A consumer brand wants a suction-only robot vacuum cleaner with a charging dock, made under contract. Its buyers live in flats with hard floors, short carpets and low furniture, and want dust, crumbs and hair gone daily without supervision. They empty the dirt without tools and without turning the robot over. They change the battery at home with a screwdriver. The robot must turn round in narrow gaps, clean along skirting boards and never fall down stairs. A hand or a coin on the dock's exposed metal must do no harm.

The maker moulds and assembles small plastic appliances. Its moulds may have two side slides at most, and assembly is by hand with electric screwdrivers.

| Target | Value |
|---|---|
| Yearly volume | 50,000 |
| Factory cost with dock and adapter | at most US$45 |
| Rigid body in plan | within 360 mm |
| Height | at most 85 mm |
| Width cleaned in one pass | at least 320 mm |
| Suction | 1,500 Pa |
| Power at full suction | 20 W |
| Battery voltage, as in the brand's other cleaners | 11.1 V |
| Run per charge, everyday suction | 1.3 h |
| Dirt carried | 0.2 kg, at least 0.45 litres |
| Speed, loaded | at least 0.15 m/s |
| Dip that the driven wheels follow | at least 15 mm |
| Knock on the front | 20 N |
| Drop that must stop it | 50 mm or more |
| Mass, robot and dock | at most 3.3 kg |
| Dock, width x depth x height | within 160 x 125 x 90 mm |
| Adapter, supplied by the brand | 19 V, 0.6 A, 5.5 x 2.1 mm plug |
| Safety | IEC 60335-1 and 60335-2-2 |

# The design

## What the floor asks of it

I allow 2.8 kg for the robot and 0.2 kg for dirt, so 29 N rests on the floor. Taking carpet drag as 0.15 of that, the wheels must push with 4.4 N. The other cases are a 20 N knock on the nose, a wheel over a dip, and a full bin behind the axle.

## A body that can turn where it stands

| Choice | Kept | Rejected | Why |
|---|---|---|---|
| Plan | round, 159 mm radius | flat front, 360 mm wide | with its front 180 mm ahead of the axle, its corners swing at 255 mm; the round bumper swings at 173 mm |
| Gathering dirt | two side brushes | one | one brush and a scraper 108 mm wide would cover 235 mm |
| Bin | rear drawer | lifted out from above | a top opening needs another large visible lid |
| Fan | in the bin | in the chassis | the chassis fan needs a second air joint that parts at every emptying |
| Wheels | sprung arms | fixed | a fixed wheel hangs free over a dip |

The bin fills the rear. The mouth lies just ahead of it, then the battery, then one caster. The wheels stand beside the bin, with their axle 9 mm behind the body's centre.

The battery balances the dirt: 0.15 kg at 84 mm ahead of the axle gives 12.6 kg mm, against 0.2 kg x 34 mm = 6.8 kg mm behind it. The bin and its fan add to the rear, so the whole robot's balance must still be summed.

## From skirting board to bin

Each brush turns at x ±104 mm and reaches 77 mm, so the pair spans 362 mm. Their circles leave 54 mm uncovered in the middle. A funnel-shaped rubber scraper, 108 mm wide, gathers that strip into a 44 x 15 mm mouth.

A flat brushed motor drives each brush through 12:34, 12:34 and 12:48 gears, 32.1:1. At 0.9 a stage, 1.8 mN m becomes 0.042 N m, or 0.55 N at the tips. Both sides use the same drive. Reversed poles in the left socket make both brushes sweep inward, which saves a second set of moulds.

Air rises through an elbow into the bin, passes foam and pleated paper, and leaves through the curved rear wall. On 11.1 V the 12 V fan motor turns at about 16,650 rpm instead of 18,000, so the 52 mm impeller has a tip speed of 45.3 m/s. With a pressure coefficient near 0.5, 0.5 x 1.2 x 45.3² gives about 1,230 Pa, so suction falls well short on paper. The motor must be one that passes 18,400 rpm on 11.1 V, by a margin worked out from the fan's measured pressure and the filter's losses.

Pressing the release down 4 mm drops its hook clear of the shell, and the drawer slides out. Its hinged lid unsnaps by hand, so emptying needs neither a tool nor turning the robot over. The price of a fan in the bin is two sprung power contacts, and a bin that can't be rinsed under a tap.

## Wheels that push and follow

A 370 brushed motor lies ahead of each 62 mm tyre. Four spur stages, 12:24, 12:34, 12:44 and 12:36, give 62.3:1. At 0.9 a stage, 2.6 mN m becomes 0.106 N m; the carpet asks for 2.2 N x 31 mm = 0.068 N m. The last stage has module 0.6 instead of 0.5, since its teeth carry 0.39 N m / 10.8 mm = 36 N at the current limit.

The axle runs in two sintered bushes, 7 mm apart between centres. The tyre's middle lies 9.5 mm from the outer one, so 15 N on the wheel puts 15 x 9.5 / 7 = 20 N on the inner bush, or 1.3 MPa over 4 x 4 mm. The outer bush has the harder case: the 36 N on the output gear, 9.5 mm beyond it, gives 36 x 16.5 / 7 = 85 N, or 5.3 MPa, but only at the current limit.

The gear case is also the suspension arm. It swings 21 degrees about a 4 mm pin, which lowers the axle 19 mm. A spring of 0.38 N/mm, stretched 24 mm, pulls with 9 N on a 47 mm lever and presses the tyre down with 8.5 N. That is meant to stay below the wheel's share of the weight, so that the robot normally rests on the upper stops. At full drop only about 2.2 N is left, besides the arm's own weight.

## Feeling walls and stairs

The front half of the wall is a bumper that slides 4 mm. Its blades cross the beams of two light barriers after 2.2 mm. A 20 N knock ends on two hooks, 4 x 3.4 mm in section. With 10 N at a tip 9.3 mm high, the root sees 10 x 9.3 / 7.7 = 12 MPa. A knock far off centre can put nearly all 20 N on one hook, which doubles that to 24 MPa. Hooks 2.4 mm thick would then see 20 x 9.3 / 3.84 = 48 MPa, about as much as PC-ABS bears.

The bumper moves only fore and aft; infrared eyes behind its dark window watch the flanks. Three downward sensors sit at the nose and 72 degrees to either side. Their light is pulsed, so daylight can't pass for floor. A robot set on its dock by hand backs out over floor it has never crossed, so two more such sensors must look down behind the wheels; their room beside the bin has to be worked out.

## A dock that is safe to touch

The contacts are 20 mm wide, like the robot's pads, so arriving 10 mm to one side still leaves half the width touching. They carry only a 0.5 mA probe until the dock reads the robot's 10 kilohm. A short, or more than 0.7 A, switches them off. A finger meets at most 19 V, under the 42.4 V d.c. that IEC 60335-1 allows, if the brand's adapter is isolated. The socket is in the side, so the back can stand against a wall.

## What each family is made of

At 50,000 a year, moulds pay for nearly everything that isn't bought.

| Pieces | Material | Process | What it asks of the shape |
|---|---|---|---|
| Chassis, shell, bumper, bin | PC-ABS | injection moulding | 2 to 3 mm walls, 0.6 degrees draft; bumper and tub use both allowed slides, the shell one |
| Wheel carriers, brush cases, fan housing | PBT-GF30 | injection moulding | stiff seats for pins and screws |
| Gear cases, lids, impeller | PA6-GF30 | injection moulding | lids with slots for two pins, so that case and lid may shrink differently |
| Gears | acetal, PA6 | injection moulding | one motor pinion serves all four drives |
| Tyres, scraper | NR, EPDM | compression moulding | parting at mid-width or on a flat face |
| Axles, caster stem | stainless steel 303 | turning | steps reached from both ends |
| Pads, contacts | brass, phosphor bronze | stamping | constant strip width |
| Gaskets, foam | foam | die cutting | flat outlines |

Motors, battery, bushes, pins, switches, connectors and screws are bought. Three cells of 1,800 mAh give 11.1 V and 20 Wh.

## Leads, assembly and repair

The main board lies above the battery, with keyed sockets round its edge. Only motor leads share the two-way JST PH plug. The wheel leads have slack for the arm's swing.

Wheel modules, brush drives, caster and bin are built on the bench. Sensors, duct and modules go into the chassis, then the boards. The bin slides in, its bay roof is laid over it, and eight screws from below close the shell. Button and top plate follow, then the bumper, whose screwed strip holds it on. Battery, hatch, wheel covers and brushes go on last.

The battery is behind two screws and a plug, and the brushes pull off. The button is trapped under a glued plate, so it is not a home repair.

## Check against the brief

The model doesn't have two of the changes named above yet: it still has the slower 12 V fan motor, and no sensors looking down behind the wheels.

| Target | Verdict |
|---|---|
| Yearly volume | suited by moulded and stamped pieces; mould cycles and assembly time to be worked out |
| Cost | not costed; a priced parts list must show US$45 or less; served by brushed drive motors, shared gears and identical brush drives |
| Plan, height | met: 323 of 360 mm with the rubber band; 75.3 of 85 mm |
| Cleaned width | met: 362 mm, at least 320 asked |
| Suction | missed on paper; about 1,230 Pa estimated before filter losses |
| Power | to be tested; at 18,400 rpm the fan alone takes about 14 W x (18.4 / 18)³ = 15 W, and a margin of a tenth in speed would make that 15 W x 1.1³ = 20 W, with nothing left for wheels and brushes, so the fan must become more efficient |
| Voltage | met: 11.1 V |
| Run | to be tested; 20 Wh / 15 W = 1.33 h; a draw above 15.4 W needs larger cells |
| Dirt | volume met: 116 cm² x 4.7 cm = 0.55 litres, over 0.45; balance with 0.2 kg to be tested |
| Speed | met: about 0.25 m/s at rated torque, 0.19 with the pack down to 9 V, both above 0.15 |
| Dip | travel met: 19 mm for a 15 mm dip; grip near full drop is weak and to be tested; a softer spring, stretched further, would keep more of it |
| Knock | to be tested; 12 MPa in the hooks when centred, up to 24 MPa off centre; their sharp roots raise this and need a radius |
| Stairs | missed in reverse, since nothing looks down behind; forward to be tested |
| Mass | 2.96 kg budgeted of the 3.3 allowed; the pieces' masses have yet to be added up |
| Dock, adapter | met: 144 x 112 x 80 mm, within 160 x 125 x 90; matching socket |
| Safety | to be tested |

design.py (build123d, millimetres) builds the pieces and their assembly, and ends with product, the parts list, where each made piece names the folder of its shop programs. Its other words: bodies: what moves as one, the first standing still; joins: how the copies of a body hold; joints: a tree, each at 0 in the pose drawn; stops: copies that meet at the end of a range; couples: gears, screws, belts and cables; followers: pushed along until they touch; rolls: how it runs on the floor; springs: their two ends; cables: drawn only; order: each copy with the way it comes from, and how far; show: about six seconds of the product at work; along: threaded on before the wire is fixed; bends: pressed aside as the other moves; limbs: a latch, tab or flap that bends as part of its piece; yearly: how many are made in a year; spec: the ratings, loads, sizes and flows of such a product; drives: what moves each axis; tools: tool points with their payload. Part 1 of 4:

FILE: design.py
"""Round suction-only robot vacuum cleaner with its charging dock. x to the robot's right, y forward, z up."""
import math
from functools import cache

from build123d import *


SIDES = (1, -1)  # right, left
FLOOR, WALL, THIN = 3, 2.5, 2  # moulded walls
DRAFT, SHUT_OFF = 0.6, 3  # the second where the halves of a mould close on each other
COVE, THIN_COVE, SEAT_COVE = 1.2, 0.9, 0.6  # inside corners: between walls, between thin ones, and where another piece lies close
GAP = 0.25  # round covers
PRESS, LIGHT_PRESS = 0.04, 0.02  # interference of pins and shafts in mouldings; thin pins in glass-filled ones
LEAD_IN = 0.3  # chamfer at the mouth of a bore
GATE_RELIEF = (2.2, 0.5)  # width and depth of a dimple that takes a neighbour's gate vestige
PILOT_S, CLEAR_S, SINK_S, BOSS_S = 1.8, 2.4, 4.8, 5  # for 2.2 screws
PILOT_L, CLEAR_L, BOSS_L = 2.4, 3.2, 6.4  # for 2.9 screws

# Body
R, HEIGHT = 159, 75
BELLY_Z, BELLY_R, CHINE_Z, SEAM_Z = 10, 140, 18, 21
FLOOR_Z = BELLY_Z + FLOOR
SPLIT_Y = 1  # where the fixed side wall ends
NOSE_R, FLANGE_R = 145.3, 150
RIB_R = 155.4  # the chassis' ribs run into its rim
RIM_Z, VALLEY_Z = 74, 71.6
PLATE_R, DECK_Z, DECK_R = 148.5, 72, 141
CEILING_Z = DECK_Z - FLOOR
LEDGE_Z, LEDGE_R, BAFFLE_Z = 69.3, 149, 45
TOWERS = [(s * x, y) for x, y in ((68, 111.5), (86.5, 8), (142, -7), (118, -76)) for s in SIDES]
TOWER_Z, WELL_D = 58, 7.4
ROOF_Z, ROOF_TOWERS = 64.6, TOWERS[2:4] + TOWERS[6:]  # roof of the bin bay
PLATE_PEGS, PEG_D, PEG_SLIDE = [(0, 126), (-100, -85), (100, -85)], 4, 0.6  # three radial slots in the shell centre them, however the two mouldings shrink
WALL_END_BEVEL = 25  # tapers up the inner edge of the side wall's ends, so that the mould's parting leans there
BUTTON_D, BUTTON_FLANGE_D = 27, 30
BUTTON_PLAY = 0.4  # over the flange, so that no tolerance holds the switch down
BUTTON_BOARD_Z, BUTTON_BOARD, BUTTON_SCREWS = 63.7, (-23, 23, -9, 17), [(19, 8), (-19, 8)]
TACT_H, TACT_TRAVEL = 4.3, 0.25
INSERT_ANGLE, INSERT_W, INSERT_Z = 199.4, 32, (26, 39.5)
GRILLE_SHIFT, GRILLE_PITCH = -9, 2.3
SPEAKER_ANGLE, SPEAKER_R, SPEAKER_Z = 196.2, 155.3, 34

# Bumper
BUMPER_Y, BUMPER_END, BUMPER_TRAVEL = 3, 9, 4
STRIP_Z, STRIP_R, LIP_R = (17.2, 20.7), 148, 144
STRIP_SCREW_R, STRIP_SCREW_ANGLES = 155.5, (8.7, 44, 75.3, 104.7, 136, 171.3)
BUMPER_BOSS_Z = 30
WINDOW_Z, WINDOW_END, WINDOW_T = (38, 61), 22.5, 1.4
BAND_Z, BAND_END, BAND_T = (23, 28.5), 7, 1.6
HOOK_X, HOOK_Z, HOOK_ROOM = (150, 154), 30, 3.5  # the last is a hook's thickness with 0.05 free on either side
BUMPER_SPRING = dict(wire=0.4, outer=6, coils=9, free=25, fitted=18)
BUMPER_SPRING_AT = (68, 122.5, 34.5)
BLADE_X, BLADE_Y, BLADE_Z = 81, 124.2, 36
BARRIER_Y, BARRIER_SIZE, BARRIER_SLOT = 122, (13, 6, 10.8), (5, 8.4)  # ITR9608-F

# Infrared eyes and dock receivers behind the bumper's window; bearings count from the nose
EYE_BEARINGS, WALL_EYE_BEARINGS = (11, 27, 43), (59, 75)
EYE_R, EYE_SPREAD, EYE_APERTURE = 145.2, 6.5, (3, 3.8)
RECEIVER_R, RECEIVER_X, RECEIVER_BEARING = 147.6, 4.6, 67
EYE_HOOD_H, EYE_HOOD_T, EYE_HOOD_SCREW_R, EYE_HOOD_SCREW_BEARINGS = 12, 1.7, 149.8, (19, 51)
EYE_HOOD_CLEAR, EYE_HOOD_SLIDE = 2.8, 0.4  # wide holes at the nose and slots at the flanks take up the shrinkage of hood and chassis
EYE_OPENINGS, EYE_OPENING_Z, EYE_OPENING_END = ((-47, 47), (56, 119), (126, 170)), (39.8, 57), 28

# Underside
CLIFF_R, CLIFF_ANGLES, CLIFF_SIZE, CLIFF_Z = 148.7, (18, 90, 162), (25, 7.6), (13, 27)
CLIFF_LENS, CLIFF_LENS_T, CLIFF_EYE_X = (2.2, 11.2, 2.6), 1.5, 5.3  # from, to, half the width
CLIFF_LENS_GATE = (9.6, 0)  # on its inner face, behind the stop
CLIFF_STOP, CLIFF_PRISMS, CLIFF_PRISM_H = (2.4, 2), 6, 0.45  # half the opening behind each lens; number and depth of the prisms under it
CLIFF_BOARD, CLIFF_FLANGE = (-14, 14, -4.4, 4.4), 1.2
CASTER_Y, CASTER_D, CASTER_ROOF_Z, CASTER_BOSS_Z = 120, 43, 32, 42
CASTER_TRAIL, ROLLER_D, ROLLER_W, CUP_Z = 9, 18, 21, (9, 30.5)
STEM_D, STEM_Z, STEM_GROOVE = 4, (22.8, 44.4), (3.2, 42.2, 0.65)  # groove for a DIN 6799 3.2 clip
PAD_AT, PAD_SIZE, PAD_T, PAD_FRAME, PAD_Z = (43, 114), (20, 15), 0.4, (28, 22), (9.7, 17)
HATCH, HATCH_SCREWS, HATCH_TAB_X = (47.5, 53.3, 95.8), [(44, 90), (-44, 90)], 42.5
LABEL_SEAT, LABEL_DEPTH = (-46, 46, 54.8, 85.5), 0.25
COVER_SEAT_Z = 14.5
BATTERY_BAY, BATTERY_ROOF_Z = (35.6, 55.7, 93.8), 48.2
CELL_R, BATTERY_L, BATTERY_Z = 9.4, 70, 22.8  # three sleeved 18650 cells
BATTERY_PLUG = (-14, 10, 57, 63.5)  # under the bay's roof
MOUTH, MOUTH_SCREWS = (22, 22, 37), [(32, 39), (-32, 39)]
SURROUND = [(57, 46.7, 2), (57, 36, 3), (20, 11.5, 6)]
SCRAPER, SCRAPER_T, SCRAPER_Z = [(54, 42), (23, 20.2)], 1.4, (0.8, 11.5)
DUCT_Y, INLET_Z, INLET_GASKET_T = 5.9, (31, 46), 4
COVER_SCREWS = [(74.7, 54.8), (127, 54.8), (74.2, 19.5)]
COVER_X, COVER_Y = 69, (15, 60.5)

# Drive wheels
AXLE_Y, TYRE_D, TYRE_W, TREAD, BLOCKS, RIM_D = -9, 62, 17, 1.4, 24, 50
TREAD_GROOVE, RIM_KEYS = 1.8, range(0, 360, 60)
AXLE_Z = TYRE_D / 2
ARM_X, ARM_R, ARM_SPLIT, ARM_W, ARM_ANGLE = 116, 14, 10, 14.8, 6.4
PIVOT, PIVOT_D, DROP = (42, 18), 4, 21
PIN_TRAP_X, PIN_TRAP_Z = (86.2, 88.4), PIVOT[1] + 1
HORN_X, HORN_Y, HORN_TOP, HORN_STOP_Y = 124.5, 49.5, 68.4, 26
CARRIER_X, CARRIER_Y, CARRIER_Z = (93.6, 118, 133.8), (-45, -27, 25.3, 28.5, 46.5), (14.2, 19.5, 54)
ARCH_END_Y = 18.5
CARRIER_SCREWS = [(89, -20), (127, -34), (138.5, 8)]
BRACKET_X, BRACKET_W, BRACKET_WEB = 91.6, 5.6, 3.6
BRACKET_SEATS = ((22.3, CARRIER_Z[1]), (55, 22.5))  # y and z of the bosses under its ears: on the carrier, on the chassis
HORN_RELIEF = 1.2  # in the shell's ceiling
ARM_SPRING = dict(wire=0.7, outer=6, coils=42, free=39, fitted=63)
ARM_SPRING_Z, ARM_SPRING_Y = 65.4, 42.6
SWITCH_Y, SWITCH_TRAVEL = 20.7, 1.5
PINION_TEETH, MODULE, SHIFT, BACKLASH = 12, 0.5, 0.3, 0.1
OUTPUT_MODULE = 0.6
WHEEL_TEETH = (24, 34, 44, 36)  # driven wheel of each stage; 62.3 : 1
GEAR_W, PINION_W, GEAR_FOOT, PIN_D, PIN_SLIDE = 4, 5, 2.75, 2, 0.2
MOTOR_D, MOTOR_L, MOTOR_SCREW_R = 24.4, 30.8, 8.5  # type 370
AXLE_STEPS = ((3.6, -17.5, -9.2), (3.97, -9.2, 2.1), (5.6, 2.1, 7.2), (4.5, 7.2, 11.9))  # diameter, from, to
BUSH_Z = (-9, -2)

# Side brushes
BRUSH_AT, BRUSH_R, BRUSH_ARM_R = (104, 80), 77, 27
BRUSH_POSE = {1: 87.5, -1: 137.5}
HUB_D, HUB_Z, HUB_WELL_D, HUB_ROOF_Z, HEX_AF = 28, (5.5, 14.4), 31, 15, 5.5
TUFT_ROOT, TUFT_SLOPE, TUFT_NECK, TUFT_TIP_Z, TUFT_D = (20, 7.2), 12, 9, 1, 3
DISH_R, DISH_DEPTH, BULGE_R = (26, 34), 2, 20
BRUSH_TEETH = (34, 34, 48)  # 32.1 : 1
BRUSH_LINE, BRUSH_CASE_R, BRUSH_CASE_Z, BRUSH_CASE_H = 170, 15.2, 17, 17.5
BRUSH_EARS, BRUSH_LID_SCREWS = [(30, 20), (30, -20)], [(13, 17), (13, -17)]
BRUSH_EAR_Z, BRUSH_GEAR_Z = 2.5, 2.6
FLAT_MOTOR_D, FLAT_MOTOR_L, FLAT_MOTOR_SCREW_R = 32, 19.5, 8.5  # type 500

# Bin
BIN = [(72, 3, 2), (89.5, -99.3, 7), (117, -99.3), (140, -122), (140, -175)]
BIN_TOP, BIN_BAND_Z, BIN_LID_T, BIN_GAP, BIN_TRAVEL = 60.5, 66, 2.2, 0.5, 165
RAIL_X, RAIL_Z = 93, 57.3
BIN_SCREWS, BIN_TOWER_Z = [(36, -144), (-36, -144)], 50
VENT_GROUPS, VENT_Z, VENT_PITCH, VENT_W, VENT_COUNT = ((10.8, 26.3), (27.8, 46)), 26.8, 5.25, 2.2, 6
RELEASE_W, RELEASE_Z, RELEASE_Y, RELEASE_TRAVEL, RELEASE_CORNER = 36, 38, -139.5, 4, 2.5
RELEASE_SPRING = dict(wire=0.6, outer=8, coils=6, free=23, fitted=16.5)
SKID_X, SKID_R, SKID_Y, SKID_SEAT_Z = 26, (139, 156), -145, 19
BIN_GATE, SKID_GATE = (0, -36), (3, SKID_Y)
FILTER_X, FILTER_Y, GRID_T, FOAM_T = 37.5, (-49, -62), 1.4, 2
PLEATS, PLEAT_DEPTH = 35, 9.4  # 270 cm2 of paper
GASKET_T, GASKET_SEAT = 2, 1.3  # foam, and the gap that it fills
HINGE_Y, HINGE_D, HINGE_X, HOOD_Z, LID_OPENS = -72, 4, (76, 86, 91), 65.9, 177
HINGE_Z = BIN_TOP + BIN_LID_T  # level with the fan cover, so that the open lid lies on the cover's rim
HASP_X, HASP_W, HASP_Y, HASP_Z, HASP_OPENS = 48, 14, (3.7, 5.2), (44.5, 48), 5
BIN_DECK_Y, BIN_DECK_T, BIN_DECK_SCREWS = (FILTER_Y[1] - 1.7, -72.3, -102.2), 1.5, [(78, -81), (-78, -81)]
FAN_Y, FAN_D, FAN_BLADES, FAN_DECK_Z, FAN_PLATE_Z = -107, 52, 9, 22.7, 37.5
FAN_SCREWS, FAN_WALL_Y, PLENUM_R = [(31.5, -79), (-31.5, -79), (19.6, -134)], -70.2, 25.25
VOLUTES = ((215, 0), (335, 237))  # two spirals: the angles of the tongue and of the end, clockwise as the air goes
TONGUE_R, VOLUTE_GROWTH, VOLUTE_T, DIFFUSER_END = 27.8, 0.037, 1.5, (40, -122.5)  # the growth is in mm a degree
FAN_SHAFT_D, FAN_SHAFT_FLAT = 3, 1
CONTACT_X, CONTACT_W, CONTACT_T, SHOULDER_Y = 105, 6, 0.3, -93.7

# Boards
BOARD_T = 1.6
MAIN_BOARD, MAIN_Z, MAIN_SCREWS = (-48, 48, 30, 116), 56, [(s * 30, y) for y in (60, 90) for s in SIDES]
FRONT_BOARD_R, FRONT_BOARD_ANGLES = (137.5, 143, 154.2), (10, 49, 68)  # inside, inside of its wings, outside; a wing's end, its root, the flat at the lead
FRONT_Z, FRONT_SCREWS = 40, [(11, 135), (-11, 135)]
PH_PITCH, EH_PITCH, PICO_PITCH, PLUG_L, PICO_L = 2, 2.5, 1.25, 8.2, 5.7
FRONT_LEAD_AT = (0, 130.5)  # middle of the row of holes for the front board's lead; pin 1 is on the right, as in its socket
# Keyed sockets of the main board: ways, middle of the pin row, the way that the mouth faces. JST EH for the battery, Molex PicoBlade for the speaker and JST PH
# for the rest; the pads' plug has a third, empty way. So no lead but a motor's fits a motor's socket
SOCKETS = {
    "battery": (3, (41, 53), 0), "right wheel": (6, (41, 39.5), 0), "right brush": (2, (41, 84), 0), "right cliff": (4, (41, 68), 0),
    "left wheel": (6, (-41, 39.5), 180), "left brush": (2, (-41, 84), 180), "left cliff": (4, (-41, 68), 180), "speaker": (2, (-41, 53), 180),
    "fan": (2, (22, 37), 270), "button": (4, (0, 37), 270), "pads": (3, (41, 105), 0), "front": (10, (0, 109), 90), "front cliff": (4, (22, 109), 90),
}

# Dock
DOCK_ANGLE, DOCK_DISTANCE = 8, 192
DOCK_SIZE, DOCK_H, DOCK_CAP_Z, DOCK_TAPER, DOCK_CORNER = (144, 56), 79.5, 76, 4, 15
DOCK_SOLE, DOCK_LIFT = (-7, 7, -74, 16), 0.5  # two rubber strips, and how far they stand out
DOCK_WINDOW_Y, DOCK_WINDOW_Z, DOCK_COVE = -8, 14, 4
FOOT_Y, FOOT_Z, FOOT_NOTCH, DOCK_FLOOR = -83.5, 6, (28.5, -58), 1.8
DOCK_CREST_Y, DOCK_CONTACT_W, DOCK_CONTACT_T, DOCK_CONTACT_PEGS = (-73.5, -78), PAD_SIZE[0], 0.4, (-23.5, -18.5)
DOCK_PEG_D, DOCK_PEG_HEAD = 2, (3.5, 1)  # the contacts' pegs, and the width and height of their heat-staked heads
DOCK_TOWERS, DOCK_TOWER_Z = [(58, -10), (-58, 10)], 69
DOCK_FOOT_PEGS = [(61, -68), (-61, -68)]
DOCK_BOARD = [(-32, -22, 2), (32, -22, 2), (32, -2.5, 2), (66.4, -2.5, 2), (66.4, 14, 2), (58, 22, 2), (-32, 22, 2)]
DOCK_BOARD_Z, DOCK_BOARD_SCREWS, DOCK_WIRES_AT = 20, [(46, 10), (-27, -8)], (27, -17)
DOCK_LAMP, DOCK_HOLE = (0, 0), (-21, 0)
JACK_AT, JACK_Z, JACK_HOLE_D = (66.8, 6), 6.5, 11  # in the right side, so that the back stands flat against a wall
BEACON_AT, BEACON_SLIT, BAFFLE_H, BAFFLE_PEGS = (7.2, 12), 2.4, 18, [(0, 18), (5.2, -18.2)]


# Sketches and features that the pieces share

def polar(r, angle, centre=(0, 0)):
    return centre[0] + r * math.cos(math.radians(angle)), centre[1] + r * math.sin(math.radians(angle))


def lean(height, angle=DRAFT):
    return height * math.tan(math.radians(angle))


def side_r(z):
    """Radius of the body's side wall."""
    return R - lean(z - SEAM_Z)


def both(points):
    """The right half of an outline, followed by its mirror image."""
    return [*points, *[(-p[0], *p[1:]) for p in reversed(points)]]


def pairs(points):
    return [(s * x, y) for x, y in points for s in SIDES]


def shifted(points, by, closed=True):
    """The corners of a polyline moved to its left."""
    ways = [(Vector(*q[:2]) - Vector(*p[:2])).normalized() for p, q in zip(points, [*points[1:], points[0]])]
    if not closed:
        ways[-1] = ways[-2]
    moved = []
    for i, p in enumerate(points):
        a, b = ways[i - 1 if closed or i else 0], ways[i]
        step = Vector(-a.Y - b.Y, a.X + b.X) * (by / (1 + a.dot(b)))
        moved.append((p[0] + step.X, p[1] + step.Y, *[max(r - by * math.copysign(1, a.cross(b).Z), 0.6) for r in p[2:]]))
    return moved


def outline(points):
    """A polygon; a third number rounds that corner."""
    with BuildSketch() as sketch:
        with BuildLine():
            Polyline([p[:2] for p in points], close=True)
        make_face()
        for x, y, *radius in points:
            if radius:
                fillet(sketch.vertices().sort_by_distance((x, y, 0))[0], radius[0])
    return sketch.sketch


def rect(x0, x1, y0, y1, r=0):
    with BuildSketch() as sketch:
        with Locations(((x0 + x1) / 2, (y0 + y1) / 2)):
            RectangleRounded(abs(x1 - x0), abs(y1 - y0), r) if r else Rectangle(abs(x1 - x0), abs(y1 - y0))
    return sketch.sketch


def discs(d, centres=((0, 0),)):
    with BuildSketch() as sketch:
        with Locations(*centres):
            Circle(d / 2)
    return sketch.sketch


def slot(p, q, width):
    with BuildSketch() as sketch:
        with Locations(((p[0] + q[0]) / 2, (p[1] + q[1]) / 2)):
            SlotCenterToCenter(math.dist(p, q), width, rotation=math.degrees(math.atan2(q[1] - p[1], q[0] - p[0])))
    return sketch.sketch


def sector(r0, r1, a0, a1, centre=(0, 0)):
    with BuildSketch() as sketch:
        with BuildLine():
            for r in (r0, r1):
                CenterArc(centre, r, a0, a1 - a0)
            for a in (a0, a1):
                Line(polar(r0, a, centre), polar(r1, a, centre))
        make_face()
    return sketch.sketch


def slotted(d, centres, slide, toward):
    """Slots that let pins stray that far each way along their lines to a point."""
    ways = [(Vector(*toward) - Vector(*c)).normalized() * slide for c in centres]
    return [slot((x - way.X, y - way.Y), (x + way.X, y + way.Y), d) for (x, y), way in zip(centres, ways)]


def rib(points, thickness=THIN):
    return outline(shifted(points, thickness / 2, False) + shifted(points, -thickness / 2, False)[::-1])


def twin(*sketches):
    """Sketches on the right, and their mirror images on the left."""
    return [*sketches, *[s.mirror(Plane.YZ) for s in sketches]]


def prism(sketches, z0, z1, draft=DRAFT, rounded=0):
    """Solids that have the sketches' size at z0 and narrow toward z1, where their edges may be rounded."""
    solids = []
    for sketch in sketches if isinstance(sketches, list) else [sketches]:
        for face in sketch.faces():
            solid = Solid.extrude(Pos(0, 0, z0) * face, (0, 0, z1 - z0))
            if draft:
                flanks = [f for f in solid.faces() if abs(f.normal_at().Z) < 0.5]
                solid = solid.draft(flanks, Plane((0, 0, z0), z_dir=(0, 0, z1 - z0)), draft)
            if rounded:
                solid = solid.fillet(rounded, solid.edges().group_by(Axis.Z)[-1 if z1 > z0 else 0])
            solids.append(solid)
    return solids


def pad(sketches, z0, z1, draft=DRAFT, on=Plane.XY, within=None, rounded=0, mode=Mode.ADD):
    solids = [on.location * s for s in prism(sketches, z0, z1, draft, rounded)]
    add([part for s in solids for part in (s & within).solids()] if within else solids, mode=mode)


def pocket(sketches, z0, z1, draft=DRAFT, on=Plane.XY, within=None, rounded=0):
    pad(sketches, z0, z1, draft, on, within, rounded, Mode.SUBTRACT)


def holes(d, centres, z0, z1, on=Plane.XY):
    pocket(discs(d, centres), z0, z1, 0, on)


def gate_reliefs(centres, z):
    """Dimples in a seat that faces down."""
    pocket(discs(GATE_RELIEF[0], centres), z, z + GATE_RELIEF[1], SHUT_OFF)


def cove(builder, radius, where=lambda p: True):
    """Rounds the sharp inside corners whose middles lie `where`, on the right and on the left."""
    sides, corners = {}, []
    for face in builder.faces():
        for edge in face.edges():
            sides.setdefault(edge, []).append((face, edge))
    for (first, edge), *others in sides.values():
        p = edge @ 0.5
        if others and where(Vector(abs(p.X), p.Y, p.Z)) and first.normal_at(p).cross(others[0][0].normal_at(p)).dot(edge % 0.5) < -0.6:
            corners.append(edge)
    fillet(corners, radius)


def level(z):
    return lambda p: abs(p.Z - z) < 0.01


def beside(centres, distance):
    return lambda p: any(math.dist((p.X, p.Y), c) < distance for c in centres)


def turned(points, a0=0, a1=360, centre=(0, 0)):
    """A solid of revolution from its (r, z) profile."""
    plane = Plane((*centre, 0), x_dir=(*polar(1, a0), 0), z_dir=(*polar(1, a0 - 90), 0))
    return Solid.revolve(plane * outline(points).face(), a1 - a0, Axis((*centre, 0), (0, 0, 1)))


def bores(d, centres, z0, z1, lead=LEAD_IN, both_ends=False, on=Plane.XY, draft=0):
    """Holes with a lead-in at z1, or at both ends."""
    r, depth = d / 2, math.copysign(lead, z1 - z0)
    foot = [(r + lead, z0), (r, z0 + depth)] if both_ends else [(r - lean(abs(z1 - z0), draft), z0)]
    add([on.location * turned([(0, z0), *foot, (r, z1 - depth), (r + lead, z1), (0, z1)], centre=c) for c in centres], mode=Mode.SUBTRACT)


def towers(centres, top, within=None):
    """Hollow posts whose screws go in from below."""
    pad(discs(WELL_D + 2 * THIN, centres), BELLY_Z if within else 1, top, within=within)
    pocket(discs(WELL_D, centres), BELLY_Z - 1 if within else -1, top - WALL)
    holes(CLEAR_L, centres, top - WALL, top)


def bosses(centres, z0, z1, d=BOSS_S, pilot=PILOT_S, sunk=0):
    """Screw bosses that stand on z0, with a lead-in and a tapered pilot."""
    way = math.copysign(1, z1 - z0)
    pad(discs(d, centres), z0 - way * 0.3, z1)
    bores(pilot + 2 * lean(3), centres, z0 - way * sunk, z1, draft=DRAFT)  # the pilot has its size in the middle of the thread


def sunk_screws(centres):
    """Counterbored bosses of a belly cover."""
    pad(discs(SINK_S + 2.6, centres), BELLY_Z + 1, COVER_SEAT_Z)
    holes(SINK_S, centres, BELLY_Z - 1, BELLY_Z + THIN)
    holes(CLEAR_S, centres, BELLY_Z, COVER_SEAT_Z)


def bent_strip(points, thickness, radius, width):
    """Strip whose middle runs through points (y, z), with that inner radius."""
    inner = shifted([points[0], *[(*p, radius + thickness / 2) for p in points[1:-1]], points[-1]], thickness / 2, False)
    outer = shifted([points[0], *[(*p, radius + thickness / 2) for p in points[1:-1]], points[-1]], -thickness / 2, False)
    pad(outline(inner + outer[::-1]), -width / 2, width / 2, 0, Plane.YZ)


def mirrored(piece, about=Plane.YZ):
    with BuildPart() as other:
        add(piece)
        mirror(about=about, mode=Mode.REPLACE)
    return other.part


REAR = Plane.XZ  # sketch in x and z; its normal points backward


# Forms that several pieces are cut from

def round_form(inset=0, top=SEAM_Z, r=None):
    """Belly and chine of the round body, or the room that far inside them."""
    r = r or R - inset
    slope = (CHINE_Z - BELLY_Z) / (R - BELLY_R)
    knee = BELLY_R - 0.2 * inset
    chine = BELLY_Z + inset + (r - knee) * slope
    return turned([(0, BELLY_Z + inset), (knee, BELLY_Z + inset, 30), (r - lean(top - chine), chine, 1.5), (r, top), (0, top)])


@cache
def underbody(inset=0, top=SEAM_Z, r=None):
    """The chassis: round behind, drawn in under the bumper, dished at the brushes."""
    with BuildPart() as form:
        add(round_form(inset, top, r))
        relief = turned([(BELLY_R - 5 - 0.5 * inset, 4 + inset), (NOSE_R - inset - 0.1, 16 + 0.8 * inset, 3), (NOSE_R - inset + lean(80), 96), (170, 96), (170, 4 + inset)])
        pocket(rect(-175, 175, SPLIT_Y - inset - 0.2, 175), 0, 95, within=relief)
        pad(discs(2 * (BULGE_R - inset) + 2 * lean(top - SEAM_Z), pairs([BRUSH_AT])), top, BELLY_Z + inset + 1)
        z = BELLY_Z + inset
        dish = [(0, 0), (DISH_R[1] + 4, 0), (DISH_R[1] + 4, z - 1), (DISH_R[0], z + DISH_DEPTH, 12), (0, z + DISH_DEPTH)]
        add([turned(dish, centre=c) for c in pairs([BRUSH_AT])], mode=Mode.SUBTRACT)
    return form.part


def rim_profile(z0, inner_r):
    """Side wall and the dished rim round the top plate, from the outside's foot."""
    return [(side_r(z0), z0), (side_r(RIM_Z), RIM_Z, 1), (155.2, RIM_Z, 1), (153.6, RIM_Z - 1.3, 4), (PLATE_R + 0.5, VALLEY_Z, 6), (inner_r, VALLEY_Z)]


def bin_outline(grown=0):
    return outline(shifted(both(BIN), grown))


def cliff_plane(angle):
    return Plane((*polar(CLIFF_R, angle), 0), x_dir=(*polar(1, angle - 90), 0), z_dir=(0, 0, 1))


def cliff_outline(grown):
    return rect(-CLIFF_SIZE[0] / 2 - grown, CLIFF_SIZE[0] / 2 + grown, -CLIFF_SIZE[1] / 2 - grown, CLIFF_SIZE[1] / 2 + grown, 1 + grown)


def radial_plane(angle):
    """Sketch along the wall and in z; its normal points outward."""
    return Plane((0, 0, 0), x_dir=(*polar(1, angle + 90), 0), z_dir=(*polar(1, angle), 0))


def wheel_opening(grown=0):
    (x0, x1, x2), (y0, y1, y2, y3, _) = CARRIER_X, CARRIER_Y
    return outline(shifted([(x0, y0), (x0, y2), (113, y2), (113, y3), (x2, y3), (x2, y1), (x1, y1), (x1, y0)], grown))


def cover_outline(grown=0):
    x0, (y0, y1), y2 = CARRIER_X[0], COVER_Y, CARRIER_Y[3]
    corners = [(COVER_X, y0, 4), (COVER_X, y1, 4), (129.3, y1), (139.7, y2 + GAP), (113 - GAP, y2 + GAP), (113 - GAP, CARRIER_Y[2] + GAP), (x0 - GAP, CARRIER_Y[2] + GAP), (x0 - GAP, y0)]
    return outline(shifted(corners, grown))


def hatch_outline(grown=0):
    x, y0, y1 = HATCH
    return outline(shifted(both([(7.5, y1 + 4), (7.5, y1), (x, y1, 3), (x, y0, 3)]), grown))


def surround_outline(grown=0):
    return outline(shifted(both(SURROUND), grown))


def mouth_outline(grown=0):
    x, y0, y1 = MOUTH
    return outline(shifted(both([(x, y1, 4), (x, y0, 1)]), grown))


def placed(points, location):
    return [tuple((location * Pos(*p)).position)[:2] for p in points]


def brush_drive_place(side):
    return Location((side * BRUSH_AT[0], BRUSH_AT[1], BRUSH_CASE_Z), 90 + side * (BRUSH_LINE - 90))


STRIP_SCREWS = [polar(STRIP_SCREW_R, a, (0, BUMPER_Y)) for a in STRIP_SCREW_ANGLES]
BRUSH_SCREWS = [p for s in SIDES for p in placed(BRUSH_EARS, brush_drive_place(s))]
EYE_HOOD_SCREWS = pairs([polar(EYE_HOOD_SCREW_R, 90 - bearing) for bearing in EYE_HOOD_SCREW_BEARINGS])
JACK_PLACE = Location(JACK_AT, -90)
JACK_PINS = placed([(0, -13.7), (0, -7.7), (-4.7, -10.7)], JACK_PLACE)  # of a PJ-102AH


# Body

def among_ribs(p):
    """The chassis' corners between its floor, ribs, towers and bay walls, short of the rim and of the bay's own corners."""
    return p.Z < 41 and SHOULDER_Y < p.Y < 65 and (p.X < 100 or p.Y < -15) and math.hypot(p.X, p.Y) < RIB_R - 0.7 and not beside([BIN[0][:2]], 1)(p)


def in_nose(p):
    """The feet of the caster well, of the front towers and of the front board's walls."""
    well, tower = p.X < 50 and 90 < p.Y < 131 and p.Z < 25, beside(TOWERS[:1], 6)(p) and p.Z < 17
    return well or tower or level(SEAM_Z + WALL)(p) and min(p.X, p.Y) > 25 and math.hypot(p.X, p.Y) < FLANGE_R - 2


def make_chassis():
    inside = underbody(1.2, 70, 156)
    bay_x, bay_y0, bay_y1 = BATTERY_BAY
    (spring_x, spring_y, spring_z), (bracket_y, bracket_z) = BUMPER_SPRING_AT, BRACKET_SEATS[1]
    brushes, caster = pairs([BRUSH_AT]), [(0, CASTER_Y)]
    with BuildPart() as chassis:
        add(underbody())
        pad([sector(138, FLANGE_R, 0, 180), discs(2 * BULGE_R, brushes)], SEAM_Z, SEAM_Z + WALL)  # the bumper strip slides under this flange
        pad(sector(150, R - WALL - 0.2, 180.5, 359.5), SEAM_Z, SEAM_Z + 3)  # lip that centres the shell
        add(underbody(FLOOR, 30, 154.6), mode=Mode.SUBTRACT)
        # floor ribs, and the walls of the bin bay, which carry the bin's rails
        bulkheads = [(82, -55), (R, -55)], [(86, -76), TOWERS[6]], [TOWERS[6], polar(R, -33)], [(118, -48), (118, -93)], [(103, -48), (103, -93)], [(135, -22), (R, -22)], [(60, 4), (60, 62), (37, 62)]
        front, shoulder = shifted(both(BIN), BIN_GAP + 1.2)[:2]
        pad(twin(rib([(78, -32), (92, -32)])), BELLY_Z, 28, within=inside)
        pad(twin(*[rib(r, WALL) & discs(2 * RIB_R) for r in bulkheads]), BELLY_Z, 42, within=inside)
        pad(rib(both([front[:2], (shoulder[0] - 0.4, SHOULDER_Y - 3)])[2:] + [front[:2], (shoulder[0] - 0.4, SHOULDER_Y - 3)], 3.4), BELLY_Z, RAIL_Z - 0.1, within=inside)
        pad(twin(rib([(89, SHOULDER_Y), (R, SHOULDER_Y)], 3) & discs(2 * RIB_R)), BELLY_Z, RAIL_Z - 0.1, within=inside)
        pocket(bin_outline(BIN_GAP), BELLY_Z - 1, 70, -DRAFT)
        towers(TOWERS, TOWER_Z, inside)
        cove(chassis, COVE, among_ribs)
        # caster well with its ribs, and the walls that carry the front board
        pad(discs(CASTER_D + 2 + 2 * WALL, caster), BELLY_Z, CASTER_ROOF_Z + WALL, within=inside)
        pad(twin(rib([(21, 131), (53, 131)])), BELLY_Z, 28, within=inside)
        pad(twin(sector(FLANGE_R - 2.8, FLANGE_R, 25, 36.8), sector(FLANGE_R - WALL, FLANGE_R, 73.2, 79.5)), SEAM_Z, FRONT_Z)
        cove(chassis, COVE, in_nose)
        pad(twin(sector(FLANGE_R - 2.8, FLANGE_R + 1, 25, 43)), SEAM_Z, BELLY_Z, -DRAFT, within=inside)
        bosses(EYE_HOOD_SCREWS, SEAM_Z + 0.3, FRONT_Z, BOSS_S + 0.4, sunk=-WALL)
        pocket(rect(-30.5, 30.5, 0, 9), FLOOR_Z + WALL, 70, -1)
        pocket(twin(rect(HASP_X - HASP_W / 2 - 1, HASP_X + HASP_W / 2 + 1, 0, 9)), HASP_Z[0] - 1, 70, -1)  # for the lid's hasps
        # suction mouth
        pad(surround_outline(WALL), FLOOR_Z - 1, FLOOR_Z + WALL)
        pocket(surround_outline(0.5), BELLY_Z - 1, FLOOR_Z)
        pocket([mouth_outline(0.2), discs(BOSS_S + 0.4, MOUTH_SCREWS)], FLOOR_Z, FLOOR_Z + WALL, 0)
        # battery bay, caster bearing and the cliff sensors' collars
        pad(rect(-HATCH[0] - WALL, HATCH[0] + WALL, HATCH[1] - WALL, HATCH[2] + WALL, 5), FLOOR_Z - 1, COVER_SEAT_Z + WALL)
        pad(rect(-bay_x - WALL, bay_x + WALL, bay_y0 - WALL, bay_y1 + WALL, 4), COVER_SEAT_Z, BATTERY_ROOF_Z + WALL)
        cove(chassis, COVE, lambda p: p.X < HATCH[0] + 3 and HATCH[1] - 1 < p.Y < HATCH[2] - 1 and COVER_SEAT_Z + 2 < p.Z < 41)
        pad(discs(9, caster), CASTER_ROOF_Z + 1, CASTER_BOSS_Z)
        for angle in CLIFF_ANGLES:
            pad(cliff_outline(1.7), SEAM_Z, CLIFF_Z[1], on=cliff_plane(angle))
            pad(cliff_outline(1.7), SEAM_Z, CLIFF_Z[0], on=cliff_plane(angle))
            pocket(cliff_outline(0), CLIFF_Z[1], CLIFF_Z[0] - 3, on=cliff_plane(angle))
        pocket(rect(-15, 15, CLIFF_R + CLIFF_BOARD[2] - 0.2, 160), CLIFF_Z[1], 40, -DRAFT)
        pocket(hatch_outline(GAP), BELLY_Z - 1, COVER_SEAT_Z)
        pocket(rect(-bay_x, bay_x, bay_y0, bay_y1, 1.5), COVER_SEAT_Z, BATTERY_ROOF_Z, rounded=THIN_COVE)
        pocket(rect(12, 25, 57, 65, 2), BATTERY_ROOF_Z, BATTERY_ROOF_Z + WALL, 0)  # for the battery's lead
        pocket(twin(rect(HATCH_TAB_X - 3, HATCH_TAB_X + 3, HATCH[1] - 4, HATCH[1] + 4)), FLOOR_Z, 20, -DRAFT)  # for the hatch's tabs
        pocket(discs(CASTER_D + 2, caster), BELLY_Z - 1, CASTER_ROOF_Z, rounded=COVE)
        pad(discs(8, caster), CASTER_ROOF_Z + 0.5, CUP_Z[1] + 0.1)
        bores(STEM_D + 0.2, caster, CASTER_BOSS_Z, CUP_Z[1] + 0.1, 0.5)
        bosses(HATCH_SCREWS, COVER_SEAT_Z + WALL, 22.5, sunk=WALL)
        bosses(MAIN_SCREWS, BATTERY_ROOF_Z + WALL, MAIN_Z, sunk=0.5)
        bosses(FRONT_SCREWS, CASTER_ROOF_Z + WALL, FRONT_Z, sunk=0.5)
        # charging pads
        (x, y), (w, h), (frame_w, frame_h) = PAD_AT, PAD_SIZE, PAD_FRAME
        pocket(twin(rect(x - frame_w / 2, x + frame_w / 2, y - frame_h / 2, y + frame_h / 2, 2) - rect(x - w / 2 + PAD_T, x + w / 2 - PAD_T, y - h / 2, y + h / 2)), BELLY_Z - 1, BELLY_Z + 0.6, 0)
        pocket(twin(rect(x - w / 2, x + w / 2, y - h / 2, y + h / 2)), BELLY_Z - 1, PAD_Z[0] + PAD_T + 0.05, 0)
        pocket(twin(*[rect(x + s * (w / 2 - 2 * PAD_T), x + s * w / 2, y - h / 2, y + h / 2) for s in SIDES]), BELLY_Z - 1, BELLY_Z + 0.6, 0)
        pocket(twin(*[rect(x + s * (w / 2 - PAD_T), x + s * (w / 2 + 1), y - h / 2 - 0.2, y + h / 2 + 0.2) for s in SIDES]), BELLY_Z - 1, FLOOR_Z, 0)
        # brush wells and wheel openings
        pad(discs(HUB_WELL_D + 2 * THIN, brushes), BELLY_Z + DISH_DEPTH + 1, BRUSH_CASE_Z)
        pocket(discs(HUB_WELL_D, brushes), BELLY_Z, HUB_ROOF_Z)
        holes(10.7, brushes, HUB_ROOF_Z, BRUSH_CASE_Z)
        for z0, z1, draft in ((BELLY_Z - 1, COVER_SEAT_Z, 0), (COVER_SEAT_Z, 30, -1)):
            pocket(twin(wheel_opening(GAP + 0.05) + cover_outline(GAP)), z0, z1, draft)
        ledges = rect(66, 79, 50.5, 63.5, 2), rect(66, 78.5, 12, 24, 2), rect(BRACKET_X - 8, BRACKET_X + 8, 50.5, 62.5, 2), outline([(122.5, 50.5), (122.5, 63.5), (130, 63.5), (134.2, 50.5)])
        pad(twin(*ledges), FLOOR_Z - 0.5, COVER_SEAT_Z + WALL, within=inside)
        pocket(twin(cover_outline(GAP)), BELLY_Z - 1, COVER_SEAT_Z, 0)
        bosses(pairs(COVER_SCREWS), COVER_SEAT_Z + WALL, 22.5, sunk=WALL)
        bosses(pairs(CARRIER_SCREWS) + BRUSH_SCREWS, FLOOR_Z, CARRIER_Z[1], BOSS_L, PILOT_L, sunk=1.1)
        bosses(pairs([(BRACKET_X, bracket_y)]), COVER_SEAT_Z + WALL, bracket_z, BOSS_L, PILOT_L, sunk=WALL)
        # bumper: forks for its hooks, and cradles that flare toward its springs
        pad(twin(outline([(147, 1.5), (147, 15), (HOOK_X[1] + 0.5, 15), (HOOK_X[1] + 0.5, BUMPER_END + HOOK_ROOM), (HOOK_X[0] - 0.4, BUMPER_END + HOOK_ROOM), (HOOK_X[0] - 0.4, BUMPER_END - BUMPER_TRAVEL),
                          (HOOK_X[1] + 0.5, BUMPER_END - BUMPER_TRAVEL), (HOOK_X[1] + 0.5, 1.5)])), SEAM_Z, HOOK_Z)
        pocket(twin(rect(HOOK_X[0] - 0.45, 160, BUMPER_END - BUMPER_TRAVEL + 0.05, BUMPER_END + HOOK_ROOM - 0.05)), SEAM_Z, 30, -DRAFT)
        cradle = rib([(spring_x + x, spring_y + y) for x, y in ((-5.8, 9), (-4.3, 5), (-4.3, -1), (4.3, -1), (4.3, 3.5), (5.3, 6.2))], 2.2)
        bed, bed_z = rect(spring_x - 0.9, spring_x + 0.9, spring_y - 7, spring_y + 7), spring_z - BUMPER_SPRING["outer"] / 2 - 0.1
        ramp = Plane.YZ.location * prism(outline([(110, 0), (110, bed_z), (spring_y + 3, bed_z), (spring_y + 9, bed_z - 3), (spring_y + 9, 0)]), -80, 80, 0)[0]
        pad(twin(cradle), SEAM_Z, FRONT_Z - 2)  # clear of the front board's solder joints
        pad(twin(bed), SEAM_Z, FRONT_Z, within=ramp)
        pad(twin(cradle + bed), SEAM_Z, BELLY_Z, -DRAFT, within=inside)
        # speaker holder
        holder = [(-11.3, SPEAKER_R - 1), (-11.3, SPEAKER_R - 5.2), (11.3, SPEAKER_R - 5.2), (11.3, SPEAKER_R - 1)]
        pad(Rot(0, 0, SPEAKER_ANGLE - 90) * rib(holder, 2.4), SEAM_Z, SPEAKER_Z + 6)
        pad(Rot(0, 0, SPEAKER_ANGLE - 90) * rib(holder, 2.4), SEAM_Z, BELLY_Z, -DRAFT, within=inside)
    return chassis.part


def insert_outline(grown=0):
    return rect(-INSERT_W / 2 - grown, INSERT_W / 2 + grown, INSERT_Z[0] - grown, INSERT_Z[1] + grown, 0.8 + grown)


def wall_end_ridge():
    """Runs up the right end of the side wall, from its outer edge to its inner one."""
    top = LEDGE_Z - WALL
    return Vector(R - 0.1, SPLIT_Y, SEAM_Z), Vector(side_r(top) - WALL + 0.1, SPLIT_Y - lean(top - SEAM_Z), top)


def make_upper_shell():
    foot, head = wall_end_ridge()
    ridge = Plane(foot, x_dir=Vector(0, 1, 0).cross(head - foot), z_dir=head - foot)
    bevel = ridge.location * prism(outline([(1, lean(1, WALL_END_BEVEL)), (-4, 1), (-4, -lean(4, WALL_END_BEVEL))]), -1, (head - foot).length + 2, 0)[0]
    rear = [(0, CEILING_Z), (LEDGE_R, CEILING_Z), (side_r(CEILING_Z) - WALL, CEILING_Z + 1.7, 0.6), (R - WALL, SEAM_Z), *rim_profile(SEAM_Z, 147), (146.9, DECK_Z), (0, DECK_Z)]
    front = [(0, CEILING_Z), (DECK_R - WALL, CEILING_Z), (DECK_R - WALL + 0.1, LEDGE_Z - WALL), (LEDGE_R, LEDGE_Z - WALL), (LEDGE_R - 0.1, LEDGE_Z), (DECK_R, LEDGE_Z), (DECK_R - 0.1, DECK_Z), (0, DECK_Z)]
    r0, r1, ledge, taper = DECK_R - WALL - 0.3, DECK_R + 0.2, LEDGE_Z - WALL, lean(CEILING_Z - BAFFLE_Z)
    baffle = [(r0 - 2, CEILING_Z + 1), (r0 - 2, CEILING_Z), (r0, CEILING_Z, COVE), (r0 + taper, BAFFLE_Z), (r1 - taper, BAFFLE_Z), (r1, ledge, COVE), (r1 + 2, ledge), (DECK_R - 1, CEILING_Z + 1)]
    with BuildPart() as shell:
        pad(rect(-170, 170, -170, SPLIT_Y), SEAM_Z, HEIGHT, within=turned(rear))
        add([bevel, bevel.mirror(Plane.YZ)], mode=Mode.SUBTRACT)
        pad(rect(-170, 170, -2, 170), DECK_Z + 1, SEAM_Z, within=turned(front))
        pocket(bin_outline(BIN_GAP + 0.75), SEAM_Z - 1, BIN_BAND_Z + 0.3, within=turned([(150, 0), (170, 0), (170, 80), (150, 80)]))
        pad([rib([(-x, y), (x, y)], 1.7) for x, y in ((68, 120), (100, 96), (112, 72), (112, 48), (112, 24))] + twin(*[rib([(x, 24), (x, y)], 1.7) for x, y in ((20, 120), (60, 120), (100, 96))]), CEILING_Z, CEILING_Z - 4)  # ribs
        pad(sector(r0 - 5, r1 + 5, 36, 144), CEILING_Z + 0.1, BAFFLE_Z, within=turned(baffle))  # keeps daylight from the infrared eyes
        pad(twin(sector(LEDGE_R - WALL - 0.2, LEDGE_R - 0.2, 0.6, 8.6)), ledge, HOOK_Z + 0.5)  # closes the gaps at the bumper's ends
        cove(shell, COVE, lambda p: level(ledge)(p) and LEDGE_R - 3 < math.hypot(p.X, p.Y) < LEDGE_R - 2)
        pocket(twin(rect(HORN_X - 4, HORN_X + 4, CARRIER_Y[1], HORN_Y + 1.5, 2)), CEILING_Z, CEILING_Z + HORN_RELIEF, 20)  # room for the wheel arms' horns and springs
        bosses([p for p in TOWERS if p not in ROOF_TOWERS], CEILING_Z, TOWER_Z, BOSS_L, PILOT_L, sunk=0.5)
        bosses(ROOF_TOWERS, CEILING_Z, TOWER_Z + THIN, BOSS_L, PILOT_L, sunk=0.5)
        bosses(BUTTON_SCREWS, CEILING_Z, BUTTON_BOARD_Z + BOARD_T, sunk=1.8)
        pocket([discs(BUTTON_FLANGE_D + 0.6) + rect(-2.3, 2.3, 0, BUTTON_FLANGE_D / 2 + 2.5), *slotted(PEG_D + 0.2, PLATE_PEGS, PEG_SLIDE, (0, 0))], CEILING_Z, DECK_Z, 0)
        pocket(insert_outline(0.1), R + 1, R - 5, 2, radial_plane(INSERT_ANGLE))
    return shell.part


def hinge_channels():
    """The lid's hinges slide along these."""
    return twin(rect(HINGE_X[0] - 1, RAIL_X + 0.6, -140, HINGE_Y + 4.4))


def make_bay_roof():
    """Closes the bin bay and keeps the bin's rails and lid down; the shell's screws clamp its four cups."""
    top, edge = ROOF_Z + 3.5, RAIL_X + 0.2
    plan = outline(both([(25, -11, 3), (25, 22, 3), (edge, 22, 3), (edge, -52), (128, -60, 6), (128, -150)])) & discs(300)
    with BuildPart() as roof:
        pad(plan + discs(11.4, ROOF_TOWERS), ROOF_Z, top, 0)
        pad([rib([(-x, y), (x, y)], 1.7) for x, y in ((90, -22), (90, -44), (110, -66), (110, -94), (88, -116))], top, CEILING_Z - 0.1, 0)
        pad(twin(rib([(RAIL_X - 1.2, -3), (RAIL_X - 1.2, -62)], 1.8)), ROOF_Z, SEAT_Z + 0.3)
        pad(twin(rib([(30, 0), (30, -144)], 1.7), rib([(62, 0), (62, -133)], 1.7)), ROOF_Z, BIN_TOP + BIN_LID_T + 0.2, 0)
        x0, x1 = CONTACT_X - CONTACT_W / 2, CONTACT_X + CONTACT_W / 2
        pad(twin(rect(x0 - 2.2, x1 + 2.2, SHOULDER_Y - 1.1, SHOULDER_Y + 1.1)), ROOF_Z, RAIL_Z)  # forks that keep the bay's contacts on their wall
        pocket(twin(rect(x0 - 0.15, x1 + 0.15, SHOULDER_Y - 2, SHOULDER_Y + 2)), RAIL_Z, RAIL_Z + 0.8)
        pocket(hinge_channels(), ROOF_Z, HOOD_Z + 0.4, 0)
        pad(discs(10.8, ROOF_TOWERS), ROOF_Z, TOWER_Z)
        pocket(discs(BOSS_L + 0.4, ROOF_TOWERS), top, TOWER_Z + THIN)
        holes(CLEAR_L, ROOF_TOWERS, TOWER_Z, top)
    return roof.part


def make_top_plate():
    with BuildPart() as plate:
        add(turned([(BUTTON_D / 2 + 0.2, DECK_Z), (PLATE_R, DECK_Z), (PLATE_R - 0.1, HEIGHT, 0.8), (BUTTON_D / 2 + 0.3, HEIGHT)]))
        pad(discs(PEG_D, PLATE_PEGS) - discs(1.6, PLATE_PEGS), DECK_Z, CEILING_Z)
    return plate.part


def make_button():
    top, r, flange = HEIGHT + 0.3, BUTTON_D / 2, DECK_Z - BUTTON_PLAY
    with BuildPart() as button:
        add(turned([(0, top), (r - 0.05, top, 0.5), (r, flange), (BUTTON_FLANGE_D / 2, flange), (BUTTON_FLANGE_D / 2, flange - 1.2), (r - 1.5, flange - 1.2), (r - 1.6, top - 1.8), (0, top - 1.8)]))
        pad(rect(-2, 2, r, BUTTON_FLANGE_D / 2 + 2), flange - 1.2, flange, 0)  # key
        pad(discs(2.6), top - 1.8, BUTTON_BOARD_Z + BOARD_T + TACT_H)
        pocket([sector(5, 6, 120, 420), rect(-0.5, 0.5, 1.5, 7)], top, top - 0.5, 0)  # thin lines, left bare of chrome, that the lamp shines through
    return button.part

def make_flank_insert():
    """Built lying on its back: z is the body's radius."""
    skin = radial_plane(0).location.inverse() * turned([(R - WALL, SEAM_Z), (R, SEAM_Z), (side_r(50), 50), (side_r(50) - WALL, 50)], -20, 20)
    with BuildPart() as insert:
        pad(insert_outline(), R + 1, R - 5, 2, within=skin)
        rows = [(GRILLE_SHIFT + GRILLE_PITCH * (i + j / 2), sum(INSERT_Z) / 2 + GRILLE_PITCH * j * math.sin(math.pi / 3)) for i in range(-2, 3) for j in range(-2, 3) if abs(i + j) <= 2]
        holes(1.3, rows, R - 5, R + 1)
    return insert.part


def make_battery_hatch():
    x, y0, y1 = HATCH
    with BuildPart() as hatch:
        pad(hatch_outline() - discs(CASTER_D + 2, [(0, CASTER_Y)]), BELLY_Z, BELLY_Z + THIN)
        pad(rect(-x + 1, x - 1, y0 + 3, y1 - 0.6, 2) - rect(-x + 2.3, x - 2.3, y0 + 2, y1 - 1.9, 1), BELLY_Z + THIN, COVER_SEAT_Z)
        tabs = [rect(HATCH_TAB_X - 2.5, HATCH_TAB_X + 2.5, y, y0 + 2.2) for y in (y0, y0 - 2.5)]
        pad(twin(tabs[0]), BELLY_Z + THIN, FLOOR_Z + 0.1, 0)
        pad(twin(tabs[1]), FLOOR_Z + 0.1, FLOOR_Z + 1.7, 0)
        sunk_screws(HATCH_SCREWS)
        pocket(rect(*LABEL_SEAT, 2.5), BELLY_Z, BELLY_Z + LABEL_DEPTH, 0)
    return hatch.part


def make_battery_pad():
    with BuildPart() as foam:
        pad(rect(-30, 30, -15, 15, 2), 0, 2, 0)
    return foam.part


@cache
def make_right_wheel_cover():
    with BuildPart() as cover:
        pad(cover_outline(), BELLY_Z, CARRIER_Z[0] - 0.1, within=underbody() - underbody(THIN, 30, 154.6))
        sunk_screws(COVER_SCREWS)
        pad(rect(*PIN_TRAP_X, PIVOT[0] - 3, PIVOT[0] + 3), BELLY_Z + 1, PIN_TRAP_Z)  # traps the pivot pin, whose other end faces the chassis wall
    return cover.part


def make_left_wheel_cover():
    return mirrored(make_right_wheel_cover())


def scraper_outline(thickness):
    return rib(both(SCRAPER), thickness)


def make_mouth_surround():
    with BuildPart() as surround:
        pad(surround_outline(), FLOOR_Z, BELLY_Z, 2)
        pocket(mouth_outline(), FLOOR_Z, BELLY_Z, -3)
        pocket(scraper_outline(SCRAPER_T + 0.1), BELLY_Z, SCRAPER_Z[1], 0)
        bosses(MOUTH_SCREWS, FLOOR_Z, 18.8)
    return surround.part


def make_scraper():
    (tip, _), (knee, _) = SCRAPER
    with BuildPart() as scraper:
        pad(scraper_outline(SCRAPER_T), SCRAPER_Z[1], SCRAPER_Z[0], 1)
        pocket(twin(outline([(knee + 6, SCRAPER_Z[0]), (tip + 2, BELLY_Z - 1), (tip + 2, 0), (knee + 6, 0)])), -60, 0, 0, REAR)  # the wings rise over the bristles
    return scraper.part


def duct_passage():
    """The level leg of the elbow, from the bin's inlet forward."""
    x, _, y1 = MOUTH
    bend = Plane.YZ.location * prism(outline([(0, 0), (y1, 0), (y1 - 0.4, INLET_Z[1] - 0.4, 14), (0, INLET_Z[1])]), -40, 40, 0)[0]
    return (REAR.location * prism(rect(-x, x, *INLET_Z, 1), 0, -y1)[0]) & bend


def make_suction_duct():
    x, y0, y1 = MOUTH
    foot, top = FLOOR_Z + WALL, INLET_Z[1] + THIN
    with BuildPart() as duct:
        hood = Plane.YZ.location * prism(outline([(0, foot), (y1 + THIN, foot), (y1 + THIN - 0.4, top, 16), (0, top)]), -40, 40, 0)[0]
        pad(rect(-x - THIN, x + THIN, DUCT_Y - 1, y1 + 5), foot, top, within=hood)
        pad(rect(-30, 30, DUCT_Y - 1, DUCT_Y + 2.4), foot, top + 5)  # seat of the gasket
        pad(twin(slot((x + 2, MOUTH_SCREWS[0][1] - 6), MOUTH_SCREWS[0], 9)), foot, foot + THIN)
        pad(discs(8.8, MOUTH_SCREWS), foot + 1, 21)
        cove(duct, THIN_COVE, lambda p: p.Y < DUCT_Y + 3 or level(foot + THIN)(p) and p.X < x + 3)
        pad(discs(3, pairs([(19, 33)])), top - 7, MAIN_Z)  # props under the main board
        pocket(rect(-40, 40, 0, DUCT_Y), 0, 60, 0)
        pocket(discs(BOSS_S + 0.3, MOUTH_SCREWS), foot, 19)
        holes(CLEAR_S, MOUTH_SCREWS, 19, 21)
        pocket(mouth_outline(), foot, INLET_Z[0] + 1.5)
        pocket(rect(-x, x, DUCT_Y + 2.2, y0 - THIN, 1.5), foot, INLET_Z[0] - THIN, rounded=THIN_COVE)
        add(duct_passage(), mode=Mode.SUBTRACT)
        cove(duct, THIN_COVE, lambda p: x - 1 < p.X < x and p.Y > y0 and INLET_Z[0] + 3 < p.Z < INLET_Z[1])
    return duct.part


def make_inlet_gasket():
    x, half = MOUTH[0], (INLET_Z[1] - INLET_Z[0]) / 2
    with BuildPart() as gasket:
        pad(rect(-x - 6, x + 6, -half - 6, half + 6, 4) - rect(-x - 0.5, x + 0.5, -half - 0.5, half + 0.5, 1.5), 0, INLET_GASKET_T, 0)
    return gasket.part


def cliff_lens_outline(grown=0):
    x0, x1, y = CLIFF_LENS
    return rect(x0 - grown, x1 + grown, -y - grown, y + grown, 0.6 + grown)


def make_cliff_case():
    """Opaque, with a room, a stop and a lens each for emitter and receiver."""
    half, top, seat = CLIFF_SIZE[0] / 2, CLIFF_Z[1] + CLIFF_FLANGE, CLIFF_Z[0] + CLIFF_LENS_T
    with BuildPart() as case:
        pad(cliff_outline(-0.05), CLIFF_Z[1], CLIFF_Z[0])
        pad(rect(*CLIFF_BOARD, 1.5), CLIFF_Z[1], top, 0)
        pocket(twin(rect(0.8, half - 1.2, -2.6, 2.6, 0.8)), top, seat + 1.2)
        pocket(twin(rect(CLIFF_EYE_X - CLIFF_STOP[0], CLIFF_EYE_X + CLIFF_STOP[0], -CLIFF_STOP[1], CLIFF_STOP[1], 0.5)), seat, top, 0)
        pocket(twin(cliff_lens_outline()), CLIFF_Z[0], seat, 0)
        gate_reliefs(pairs([CLIFF_LENS_GATE]), seat)
    return case.part


def make_cliff_lens():
    """A row of prisms, sunk in its inner face, turns the beam toward the other lens, so that the two beams cross at the floor and part below it."""
    z, pitch = CLIFF_LENS_T, 2 * CLIFF_STOP[0] / CLIFF_PRISMS
    groove = outline([(0, z), (pitch, z), (pitch - lean(CLIFF_PRISM_H, 3), z - CLIFF_PRISM_H)])
    with BuildPart() as lens:
        pad(cliff_lens_outline(-0.05), 0, z, 3)
        pocket([Pos(CLIFF_EYE_X - CLIFF_STOP[0] + k * pitch, 0) * groove for k in range(CLIFF_PRISMS)], -CLIFF_STOP[1], CLIFF_STOP[1], 0, REAR)
    return lens.part


def eye_place(bearing):
    """y points outward along that bearing."""
    return Rot(0, 0, -bearing)


def eye_hood_outline():
    (_, r0, r1), end = FRONT_BOARD_R, FRONT_BOARD_ANGLES[0] + 0.3
    return sector(r0 + 0.3, r1, end, 180 - end)


def eye_hood_seats(d):
    return [discs(d, EYE_HOOD_SCREWS[:2]), *slotted(d, EYE_HOOD_SCREWS[2:], EYE_HOOD_SLIDE, (0, EYE_HOOD_SCREW_R))]


def make_eye_hood():
    """Stands on the front board and gives each diode and receiver a dark room with a slot, so that none sees its neighbour or the window's glare."""
    (_, r0, r1), end, t, (width, height) = FRONT_BOARD_R, FRONT_BOARD_ANGLES[0] + 1, EYE_HOOD_T, EYE_APERTURE
    eyes, wall_x = [eye_place(s * bearing) for bearing in EYE_BEARINGS + WALL_EYE_BEARINGS for s in SIDES], EYE_SPREAD + 3.3
    with BuildPart() as hood:
        pad(eye_hood_outline(), 0, EYE_HOOD_H, SHUT_OFF)
        pocket(sector(r0 - 3, r1 - t, end, 180 - end), 0, EYE_HOOD_H - t, SHUT_OFF)
        pad([place * rib([(x, r0 + 1.1), (x, r1 - 1.2)], 1.5) for place in [eye_place(0), *eyes] for x in (-wall_x, 0, wall_x)], EYE_HOOD_H - t, 0)
        cove(hood, SEAT_COVE, lambda p: math.hypot(p.X, p.Y) > r0 + 2 and p.Y > 30)
        pocket([place * rect(s * EYE_SPREAD - width / 2, s * EYE_SPREAD + width / 2, r1 - 3, r1 + 1) for place in eyes for s in SIDES], 0, height)
        # the post between the two slots at the nose shades each receiver from the other side
        slots = rect(RECEIVER_X - 0.6, RECEIVER_X + 4, r1 - 3, r1 + 1), eye_place(RECEIVER_BEARING) * rect(-3.5, 3.5, r1 - 3, r1 + 1)
        pocket(twin(*slots), 0, EYE_HOOD_H - t - 1)
        pad(eye_hood_seats(SINK_S + 2.5), EYE_HOOD_H - t, 0)
        pocket(eye_hood_seats(SINK_S + 0.2), EYE_HOOD_H, THIN)
        pocket(eye_hood_seats(EYE_HOOD_CLEAR), 0, THIN, 0)
    return hood.part


PAD_LEG = [(-0.2, PAD_Z[1]), (0.65, FLOOR_Z + 1.3), (0, FLOOR_Z), (0, PAD_Z[0] + PAD_T)]  # its knee snaps over the chassis floor
PAD_PATH = both([((PAD_T - PAD_SIZE[0]) / 2 + inward, z) for inward, z in PAD_LEG])
CONTACT_R = 2 * CONTACT_T


def make_charging_pad():
    with BuildPart() as contact:
        bent_strip(PAD_PATH, PAD_T, PAD_T, PAD_SIZE[1])
    return contact.part


# Bumper

def bumper_turned(points, a0=0, a1=180):
    return turned(points, a0, a1, (0, BUMPER_Y))


def window_band(grown=0, proud=0):
    """The window, whose edges are bevelled to leave the mould's slide."""
    (z0, z1), bevel = WINDOW_Z, 0.3
    t = WINDOW_T + grown  # the seat leaves room for the glue
    band = bumper_turned([(side_r(z0) - t, z0 + bevel * t - grown), (side_r(z0) + proud, z0 - bevel * proud - grown), (side_r(z1) + proud, z1 + bevel * proud + grown), (side_r(z1) - t, z1 - bevel * t + grown)])
    return band & prism(rect(-170, 170, WINDOW_END - grown, 170), z0 - 3, z1 + 3)[0]


def window_openings():
    """What the infrared eyes look through, from the nose to the flanks."""
    nose, *sides = [rect(x0, x1, *EYE_OPENING_Z, 2) for x0, x1 in EYE_OPENINGS]
    return [nose, *twin(*sides)]
